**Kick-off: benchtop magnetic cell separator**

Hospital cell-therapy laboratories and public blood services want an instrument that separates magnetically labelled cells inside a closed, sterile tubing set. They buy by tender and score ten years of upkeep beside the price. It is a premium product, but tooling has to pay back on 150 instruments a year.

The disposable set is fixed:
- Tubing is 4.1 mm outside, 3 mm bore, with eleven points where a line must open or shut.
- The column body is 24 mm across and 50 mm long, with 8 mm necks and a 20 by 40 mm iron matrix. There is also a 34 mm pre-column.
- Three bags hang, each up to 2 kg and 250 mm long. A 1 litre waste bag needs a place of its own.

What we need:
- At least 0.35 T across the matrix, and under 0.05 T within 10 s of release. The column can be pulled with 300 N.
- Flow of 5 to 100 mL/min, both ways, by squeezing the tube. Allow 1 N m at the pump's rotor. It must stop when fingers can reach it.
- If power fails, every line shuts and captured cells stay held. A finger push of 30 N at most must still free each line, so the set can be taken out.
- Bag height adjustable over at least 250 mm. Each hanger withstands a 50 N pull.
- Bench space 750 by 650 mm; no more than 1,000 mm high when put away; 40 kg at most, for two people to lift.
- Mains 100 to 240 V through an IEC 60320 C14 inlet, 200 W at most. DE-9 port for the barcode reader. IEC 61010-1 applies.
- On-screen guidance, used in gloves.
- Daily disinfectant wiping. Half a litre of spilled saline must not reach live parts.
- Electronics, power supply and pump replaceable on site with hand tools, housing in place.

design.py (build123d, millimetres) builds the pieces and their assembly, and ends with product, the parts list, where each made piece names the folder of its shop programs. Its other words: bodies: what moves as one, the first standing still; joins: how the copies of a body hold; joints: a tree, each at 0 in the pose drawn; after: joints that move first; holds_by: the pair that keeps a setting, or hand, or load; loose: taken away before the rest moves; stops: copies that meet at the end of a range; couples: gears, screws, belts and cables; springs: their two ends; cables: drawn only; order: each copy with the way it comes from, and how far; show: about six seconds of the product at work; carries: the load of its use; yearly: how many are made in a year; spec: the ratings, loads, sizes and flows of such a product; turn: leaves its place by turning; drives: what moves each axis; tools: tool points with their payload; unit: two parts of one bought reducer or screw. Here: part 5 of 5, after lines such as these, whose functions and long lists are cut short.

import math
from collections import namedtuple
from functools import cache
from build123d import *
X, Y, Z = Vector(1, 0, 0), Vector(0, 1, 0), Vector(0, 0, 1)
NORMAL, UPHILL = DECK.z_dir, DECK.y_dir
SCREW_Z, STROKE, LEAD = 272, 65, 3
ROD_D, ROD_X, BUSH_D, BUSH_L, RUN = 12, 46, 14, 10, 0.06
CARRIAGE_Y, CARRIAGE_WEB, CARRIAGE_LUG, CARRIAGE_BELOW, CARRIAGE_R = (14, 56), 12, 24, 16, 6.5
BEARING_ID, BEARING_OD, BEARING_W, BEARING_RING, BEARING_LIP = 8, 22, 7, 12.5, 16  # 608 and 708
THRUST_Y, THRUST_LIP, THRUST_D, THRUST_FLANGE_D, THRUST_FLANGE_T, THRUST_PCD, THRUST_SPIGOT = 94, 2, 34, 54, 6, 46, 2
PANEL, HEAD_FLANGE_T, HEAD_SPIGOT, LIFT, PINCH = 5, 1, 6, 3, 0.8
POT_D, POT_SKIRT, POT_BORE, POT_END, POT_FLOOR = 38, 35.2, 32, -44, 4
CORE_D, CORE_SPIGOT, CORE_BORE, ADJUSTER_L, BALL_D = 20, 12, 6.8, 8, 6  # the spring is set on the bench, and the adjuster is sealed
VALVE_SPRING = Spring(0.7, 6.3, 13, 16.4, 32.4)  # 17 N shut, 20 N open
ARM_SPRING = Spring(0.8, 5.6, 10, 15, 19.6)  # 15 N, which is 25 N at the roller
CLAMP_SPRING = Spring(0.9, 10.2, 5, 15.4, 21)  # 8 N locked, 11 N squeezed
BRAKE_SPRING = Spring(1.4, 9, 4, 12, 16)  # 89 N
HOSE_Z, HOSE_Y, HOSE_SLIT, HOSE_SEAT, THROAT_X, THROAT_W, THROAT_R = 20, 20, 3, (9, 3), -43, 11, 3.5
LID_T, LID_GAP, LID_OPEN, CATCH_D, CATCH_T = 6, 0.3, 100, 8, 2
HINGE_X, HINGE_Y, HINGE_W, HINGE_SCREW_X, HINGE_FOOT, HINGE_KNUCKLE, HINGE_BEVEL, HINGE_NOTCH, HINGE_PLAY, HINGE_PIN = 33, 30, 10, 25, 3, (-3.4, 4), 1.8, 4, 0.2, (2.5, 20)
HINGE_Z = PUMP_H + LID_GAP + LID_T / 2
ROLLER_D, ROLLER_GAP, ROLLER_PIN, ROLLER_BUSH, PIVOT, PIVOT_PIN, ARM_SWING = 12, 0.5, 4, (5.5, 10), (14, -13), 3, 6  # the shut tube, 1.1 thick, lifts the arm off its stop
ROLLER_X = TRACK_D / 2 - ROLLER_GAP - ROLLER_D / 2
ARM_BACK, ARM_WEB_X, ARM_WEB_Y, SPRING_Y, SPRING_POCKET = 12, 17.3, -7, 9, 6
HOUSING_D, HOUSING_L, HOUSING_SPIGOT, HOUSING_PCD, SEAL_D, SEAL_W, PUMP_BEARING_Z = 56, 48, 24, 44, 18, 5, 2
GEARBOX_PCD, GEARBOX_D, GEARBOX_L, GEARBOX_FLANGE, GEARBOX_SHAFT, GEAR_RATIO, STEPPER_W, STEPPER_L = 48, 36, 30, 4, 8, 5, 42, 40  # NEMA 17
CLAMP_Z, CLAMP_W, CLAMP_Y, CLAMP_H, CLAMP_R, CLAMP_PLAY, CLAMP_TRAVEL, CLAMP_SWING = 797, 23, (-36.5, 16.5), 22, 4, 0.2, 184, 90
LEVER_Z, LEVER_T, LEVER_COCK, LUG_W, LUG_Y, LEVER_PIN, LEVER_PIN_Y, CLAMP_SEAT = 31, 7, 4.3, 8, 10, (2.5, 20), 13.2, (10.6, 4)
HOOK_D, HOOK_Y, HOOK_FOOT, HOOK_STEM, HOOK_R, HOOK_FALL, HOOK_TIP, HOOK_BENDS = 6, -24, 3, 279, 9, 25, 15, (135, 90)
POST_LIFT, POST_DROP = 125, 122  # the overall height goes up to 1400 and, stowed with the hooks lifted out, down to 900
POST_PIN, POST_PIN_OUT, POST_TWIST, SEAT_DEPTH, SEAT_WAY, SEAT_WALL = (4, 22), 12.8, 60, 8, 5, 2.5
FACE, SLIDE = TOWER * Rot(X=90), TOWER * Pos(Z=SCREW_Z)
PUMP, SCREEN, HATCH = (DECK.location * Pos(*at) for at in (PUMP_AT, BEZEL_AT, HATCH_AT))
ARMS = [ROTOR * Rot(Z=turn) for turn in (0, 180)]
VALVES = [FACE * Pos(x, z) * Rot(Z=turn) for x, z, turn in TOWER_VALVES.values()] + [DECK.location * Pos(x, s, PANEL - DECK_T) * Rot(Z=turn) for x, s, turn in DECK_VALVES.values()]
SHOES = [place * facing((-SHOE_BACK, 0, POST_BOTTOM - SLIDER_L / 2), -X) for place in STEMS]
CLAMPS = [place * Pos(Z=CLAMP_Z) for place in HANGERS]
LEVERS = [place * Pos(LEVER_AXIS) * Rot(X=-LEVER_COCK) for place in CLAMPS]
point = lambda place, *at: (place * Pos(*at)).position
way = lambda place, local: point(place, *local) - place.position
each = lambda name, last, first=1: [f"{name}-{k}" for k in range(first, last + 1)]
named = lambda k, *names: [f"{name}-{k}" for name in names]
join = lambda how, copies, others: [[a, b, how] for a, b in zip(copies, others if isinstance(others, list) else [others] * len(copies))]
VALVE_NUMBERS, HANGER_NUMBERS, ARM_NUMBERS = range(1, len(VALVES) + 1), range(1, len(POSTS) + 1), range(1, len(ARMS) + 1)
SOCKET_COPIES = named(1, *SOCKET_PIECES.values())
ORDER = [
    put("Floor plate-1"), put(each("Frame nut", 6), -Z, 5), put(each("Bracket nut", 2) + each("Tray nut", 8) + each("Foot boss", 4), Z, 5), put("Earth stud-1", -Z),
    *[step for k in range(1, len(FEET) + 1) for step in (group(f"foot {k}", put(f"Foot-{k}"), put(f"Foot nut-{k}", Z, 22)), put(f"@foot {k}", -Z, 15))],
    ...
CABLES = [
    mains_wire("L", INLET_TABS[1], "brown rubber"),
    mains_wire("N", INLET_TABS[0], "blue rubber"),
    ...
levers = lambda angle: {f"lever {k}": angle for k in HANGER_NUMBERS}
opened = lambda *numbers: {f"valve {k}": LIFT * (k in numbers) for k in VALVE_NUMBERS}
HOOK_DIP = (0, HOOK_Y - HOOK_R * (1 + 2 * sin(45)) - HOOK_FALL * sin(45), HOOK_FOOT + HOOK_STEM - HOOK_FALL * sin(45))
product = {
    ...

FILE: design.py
    "bodies": {
        "frame": ["Floor plate-1"],
        "magnet": [*named(1, "Carriage", "Lead nut", "Flag", "Yoke"), *each("Slide bush", 4), *each("Lead nut screw", 3), *each("Flag screw", 2), *each("Yoke dowel", 2), *each("Yoke screw", 2),
                   *each("Magnet block", 2), *each("Cage plate", 4), *each("Cage screw", 8)],
        "magnet screw": [*named(1, "Lead screw", "Nut spacer", "Lock nut", "Screw coupling", "Magnet motor rotor"), *each("Thrust bearing inner ring", 2)],
        "pump": [*named(1, "Pump shaft", "Index cam", "Pump coupling", "Gearbox output", "Rotor hub", "Drive pin", "Rotor screw"), *named(2, "Nut spacer", "Lock nut"), *each("Pump bearing inner ring", 2), *each("Guide pin", 4),
                 *each("Pivot pin", 2), *each("Arm spring", 2)],
        "pump motor": ["Pump motor rotor-1"],
        **{f"arm {k}": named(k, "Roller arm", "Roller pin") for k in ARM_NUMBERS},
        **{f"roller {k}": named(k, "Roller", "Roller bush") for k in ARM_NUMBERS},
        "pump lid": [*named(1, "Pump lid", "Switch magnet"), *each("Lid magnet", 2)],
        "bag lid": ["Bag lid-1"],
        **{f"valve {k}": named(k, "Pressure block", "Wiper", "Cross pin", "Armature", "Valve ball") for k in VALVE_NUMBERS},
        **{f"post {k}": named(k, "Post", "Post collar", "Collar pin", "Post cap", "Brake shoe", "Brake spring") for k in HANGER_NUMBERS},
        **{f"clamp {k}": named(k, "Clamp body", "Clamp spring", "Lever stop") for k in HANGER_NUMBERS},
        **{f"hook {k}": named(k, "Hook") for k in HANGER_NUMBERS},
        **{f"lever {k}": named(k, "Clamp lever", "Lever pin") for k in HANGER_NUMBERS}},
    "joins": [  # clinch nuts, studs and standoffs are pressed in until the sheet flows into their undercut, which is not drawn
        *join("press", each("Frame nut", 6) + each("Bracket nut", 2) + each("Tray nut", 8) + each("Foot boss", 4) + ["Earth stud-1"], "Floor plate-1"),
        *join("press", each("Board standoff", 6), "Board tray-1"),
        *join("press", each("Floor nut", 8), ["Deck rib-1"] * 3 + ["Deck rib-2"] * 3 + ["Port bracket-1"] * 2),
        *join("solder", SOCKET_COPIES, "Driver board-1"),
        *join("glue", each("Shell block", 6) + ["Deck bond-1"], "Base shell-1"), ["Deck plate-1", "Deck bond-1", "glue"], *join("snap", each("Side plug", 2), "Base shell-1"),
        *join("press", each("Shell insert", 6), each("Shell block", 6)),  # knurled and melted in
        *join("press", each("Bin stud", 8) + ["Deck earth stud-1"], "Deck plate-1"), *join("press", each("Computer standoff", 4), "Screen carrier-1"),
        *join("glue", named(1, "Screen gasket", "Bezel gasket", "Power lamp"), "Bezel-1"), ["Touchscreen-1", "Screen gasket-1", "glue"],
        *join("press", each("Holder nut", 2) + each("Clip nut", 2) + each("Switch nut", 4), "Tower frame-1"), ["Grommet-1", "Tower frame-1", "snap"], *join("glue", each("Cable cleat", 2), "Tower frame-1"),
        *join("press", each("Brace nut", 8), ["Tower frame-1"] * 4 + ["Tower brace-1"] * 4), *join("glue", each("Seam strip", 2) + ["Tower seal-1"], "Tower front-1"), ["Air hood-1", "Rear cover-1", "glue"],
        *join("glue", named(1, "Tower seal", "Bin seal"), "Base shell-1"), ["Bin seal-1", "Bag bin-1", "glue"],
        *join("press", each("Guide rod", 2), "Motor plate-1"), *join("glue", each("Buffer", 4), ["Front block-1"] * 2 + ["Motor plate-1"] * 2),
        *join("press", each("Slide bush", 4) + each("Yoke dowel", 2), "Carriage-1"), *join("glue", each("Magnet block", 2), "Yoke-1"),
        *join("clamp", ["Screw coupling-1"] * 2 + ["Pump coupling-1"] * 2, named(1, "Lead screw", "Magnet motor rotor", "Pump shaft", "Gearbox output")),
        *join("press", each("Thrust bearing outer ring", 2), "Thrust housing-1"), *join("press", each("Pump bearing outer ring", 2) + ["Lip seal-1"], "Pump housing-1"),
        *[[f"{a}-{k}", f"{b}-{k}", how] for k in VALVE_NUMBERS for a, b, how in (
            ("Valve core", "Valve pot", "press"), ("Valve coil", "Valve pot", "glue"), ("Valve shim", "Valve pot", "glue"), ("Cross pin", "Armature", "press"), ("Anvil pin", "Valve head", "press"))],
        ["Drive pin-1", "Pump shaft-1", "press"], *join("press", each("Guide pin", 4) + each("Pivot pin", 2), "Rotor hub-1"),
        *join("press", each("Roller pin", 2), each("Roller arm", 2)), *join("press", each("Roller bush", 2), each("Roller", 2)), *join("press", each("Hinge pin", 2), each("Hinge", 2)),
        *join("glue", each("Lid magnet", 2) + ["Switch magnet-1"], "Pump lid-1"),
        *[[f"{a}-{k}", f"{b}-{k}", "press"] for k in HANGER_NUMBERS for a, b in (("Collar pin", "Post"), ("Lever pin", "Clamp lever"))]],
    "joints": [
        {"name": "magnet", "type": "slide", "on": "frame", "moves": "magnet", "at": point(SLIDE, ROD_X, sum(CARRIAGE_Y) / 2), "axis": Y, "range": [0, STROKE], "holds_by": named(1, "Lead nut", "Lead screw")},
        {"name": "magnet screw", "type": "hinge", "on": "frame", "moves": "magnet screw", "at": point(SLIDE, 0, THRUST_Y + BEARING_W), "axis": Y},
        {"name": "pump", "type": "hinge", "on": "frame", "moves": "pump", "at": PUMP.position, "axis": NORMAL},
        {"name": "pump motor", "type": "hinge", "on": "frame", "moves": "pump motor", "at": point(PUMP, 0, 0, -HOUSING_L - GEARBOX_L - STEPPER_L / 2), "axis": NORMAL},
        *[{"name": f"arm {k}", "type": "hinge", "on": "pump", "moves": f"arm {k}", "at": point(place, *PIVOT, HOSE_Z), "axis": NORMAL, "range": [0, ARM_SWING]} for k, place in enumerate(ARMS, 1)],
        *[{"name": f"roller {k}", "type": "hinge", "on": f"arm {k}", "moves": f"roller {k}", "at": point(place, ROLLER_X, 0, HOSE_Z), "axis": NORMAL} for k, place in enumerate(ARMS, 1)],
        {"name": "pump lid", "type": "hinge", "on": "frame", "moves": "pump lid", "at": point(PUMP, HINGE_X, 0, HINGE_Z), "axis": UPHILL, "range": [0, LID_OPEN], "holds_by": "hand"},
        {"name": "bag lid", "type": "slide", "on": "frame", "moves": "bag lid", "at": HATCH.position, "axis": NORMAL, "range": [0, 40], "loose": True},
        *[{"name": f"valve {k}", "type": "slide", "on": "frame", "moves": f"valve {k}", "at": place.position, "axis": way(place, -Z), "range": [0, LIFT]} for k, place in enumerate(VALVES, 1)],
        *[joint for k, place, lever in zip(HANGER_NUMBERS, CLAMPS, LEVERS) for joint in (
            {"name": f"post {k}", "type": "turn-slide", "on": "frame", "moves": f"post {k}", "at": point(place, 0, 0, -CLAMP_H), "axis": Z,
             "range": {"slide": [-POST_DROP, POST_LIFT + SEAT_DEPTH], "turn": [0, POST_TWIST]},
             "after": {f"lever {k}": LEVER_COCK, f"clamp {k}.slide": POST_DROP, f"post {k}.slide": SEAT_DEPTH, f"post {k}.turn": POST_TWIST}, "holds_by": named(k, "Collar pin", "Guide tube")},
            {"name": f"clamp {k}", "type": "turn-slide", "on": f"post {k}", "moves": f"clamp {k}", "at": place.position, "axis": Z, "range": {"slide": [0, CLAMP_TRAVEL], "turn": [-CLAMP_SWING, CLAMP_SWING]},
             "after": {f"lever {k}": LEVER_COCK}, "holds_by": named(k, "Clamp lever", "Post")},
            {"name": f"lever {k}", "type": "hinge", "on": f"clamp {k}", "moves": f"lever {k}", "at": lever.position, "axis": X, "range": [0, LEVER_COCK]},
            {"name": f"hook {k}", "type": "turn-slide", "on": f"clamp {k}", "moves": f"hook {k}", "at": point(place, 0, HOOK_Y, CLAMP_H), "axis": Z,
             "range": {"slide": [0, 2 * CLAMP_H], "turn": [-180, 180]}, "loose": True})]],
    "stops": [
        {"joint": "magnet", "at": 0, "between": ["Carriage-1", "Buffer-1"]}, {"joint": "magnet", "at": STROKE, "between": ["Carriage-1", "Buffer-3"]},
        {"joint": "pump lid", "at": 0, "between": ["Lid magnet-1", "Keeper-1"]}, {"joint": "pump lid", "at": LID_OPEN, "between": ["Pump lid-1", "Hinge-1"]},
        *[{"joint": f"arm {k}", "at": at, "between": [f"Roller arm-{k}", "Rotor hub-1"]} for k in ARM_NUMBERS for at in (0, ARM_SWING)],
        *[{"joint": f"valve {k}", "at": at, "between": named(k, "Armature", other)} for k in VALVE_NUMBERS for at, other in ((0, "Valve head"), (LIFT, "Valve shim"))],
        *[{"joint": joint, "at": at, "between": named(k, *pair)} for k in HANGER_NUMBERS for joint, at, pair in (
            (f"post {k}.slide", -POST_DROP, ("Collar pin", "Guide tube")), (f"post {k}.slide", POST_LIFT + SEAT_DEPTH, ("Collar pin", "Guide tube")),
            (f"lever {k}", 0, ("Clamp lever", "Post")), (f"lever {k}", LEVER_COCK, ("Clamp lever", "Lever stop")),
            (f"clamp {k}.slide", 0, ("Clamp body", "Guide bush")), (f"clamp {k}.slide", CLAMP_TRAVEL, ("Clamp lever", "Post cap")))]],
    "couples": [
        {"follows": "magnet screw", "drive": "magnet", "ratio": -360 / LEAD, "between": ["Lead screw-1", "Lead nut-1"], "unit": True},
        {"follows": "pump motor", "drive": "pump", "ratio": GEAR_RATIO, "between": ["Pump motor rotor-1", "Gearbox output-1"], "unit": True}],
    "springs": [
        *[{"copy": f"Valve spring-{k}", "from": ["frame", point(place, 0, 0, POT_END + ADJUSTER_L)], "to": [f"valve {k}", point(place, 0, 0, POT_END + ADJUSTER_L + VALVE_SPRING.fitted)]} for k, place in enumerate(VALVES, 1)],
        *[{"copy": f"Arm spring-{k}", "from": ["pump", point(place, ARM_BACK - ARM_SPRING.fitted, SPRING_Y, HOSE_Z)], "to": [f"arm {k}", point(place, ARM_BACK, SPRING_Y, HOSE_Z)]} for k, place in enumerate(ARMS, 1)],
        *[{"copy": f"Clamp spring-{k}", "from": [f"clamp {k}", point(place, 0, HOOK_Y, CLAMP_H - CLAMP_SEAT[1])], "to": [f"lever {k}", point(place, 0, HOOK_Y, CLAMP_H - CLAMP_SEAT[1] + CLAMP_SPRING.fitted)]}
          for k, place in enumerate(CLAMPS, 1)],
        *[{"copy": f"Brake spring-{k}", "from": [f"post {k}", point(place, 0, 0, -BRAKE_SPRING.fitted)], "to": [f"post {k}", place.position]} for k, place in enumerate(SHOES, 1)]],
    "drives": [
        {"joint": "magnet", "by": ["Magnet motor stator-1", "Magnet motor rotor-1"], "rated": 360, "peak": 440, "speed": 10},  # at the column, less the friction of screw and bushes
        {"joint": "pump", "by": ["Pump motor stator-1", "Pump motor rotor-1"], "rated": 1.2, "peak": 1.7, "speed": 720},
        *[{"joint": f"valve {k}", "by": named(k, "Valve coil", "Armature"), "rated": 30, "peak": 35, "speed": 60} for k in VALVE_NUMBERS]],  # warm and cold, over the whole gap
    "tools": [{"on": f"Hook-{k}", "at": point(place, *HOOK_DIP), "payload_kg": 2} for k, place in enumerate(CLAMPS, 1)],
    "carries": [{"on": [f"Hook-{k}"], "newtons": 20} for k in HANGER_NUMBERS],
    "cables": CABLES,
    "order": ORDER,
    "show": [
        {"move": {**levers(LEVER_COCK), "pump lid": LID_OPEN, "post 2.slide": SEAT_DEPTH}, "seconds": 0.4},
        {"move": {"post 2.turn": POST_TWIST, "clamp 2.turn": -POST_TWIST}, "seconds": 0.2},
        {"move": {"clamp 1.slide": 140, "clamp 2.slide": 160, "clamp 3.slide": 70, "post 2.slide": POST_LIFT + SEAT_DEPTH, "magnet": STROKE}, "seconds": 1},
        {"move": {"post 2.turn": 0, "clamp 2.turn": 0}, "seconds": 0.2},
        {"move": {**levers(0), "post 2.slide": POST_LIFT, "pump lid": 0, **opened(1, 3, 4, 6, 7, 10)}, "seconds": 0.4},
        {"move": {"magnet": 0, "pump": 360}, "seconds": 1.2, "steady": True},
        {"move": opened(2, 5, 8, 11), "seconds": 0.2},
        {"move": {"pump": 900}, "seconds": 1.2, "steady": True},
        {"move": {"magnet": STROKE, **opened(4, 8, 9)}, "seconds": 1},
        {"move": {"pump": 1260}, "seconds": 0.8, "steady": True},
        {"move": opened(), "seconds": 0.2}],
    "spec": {
        "size": [660, 570, 1091], "grams": 35000, "volts": 230, "watts": 200,
        "work": [{"drive": "magnet screw", "by": "motor", "out": "magnet", "travel": STROKE, "newtons": 300, "rated": 750}],
        "loads": [{"on": "Column holder-1", "newtons": 300, "way": Y}, *[{"on": f"Clamp body-{k}", "newtons": 50, "way": -Z} for k in HANGER_NUMBERS], {"joint": "pump", "newton_metres": 1}]},
}
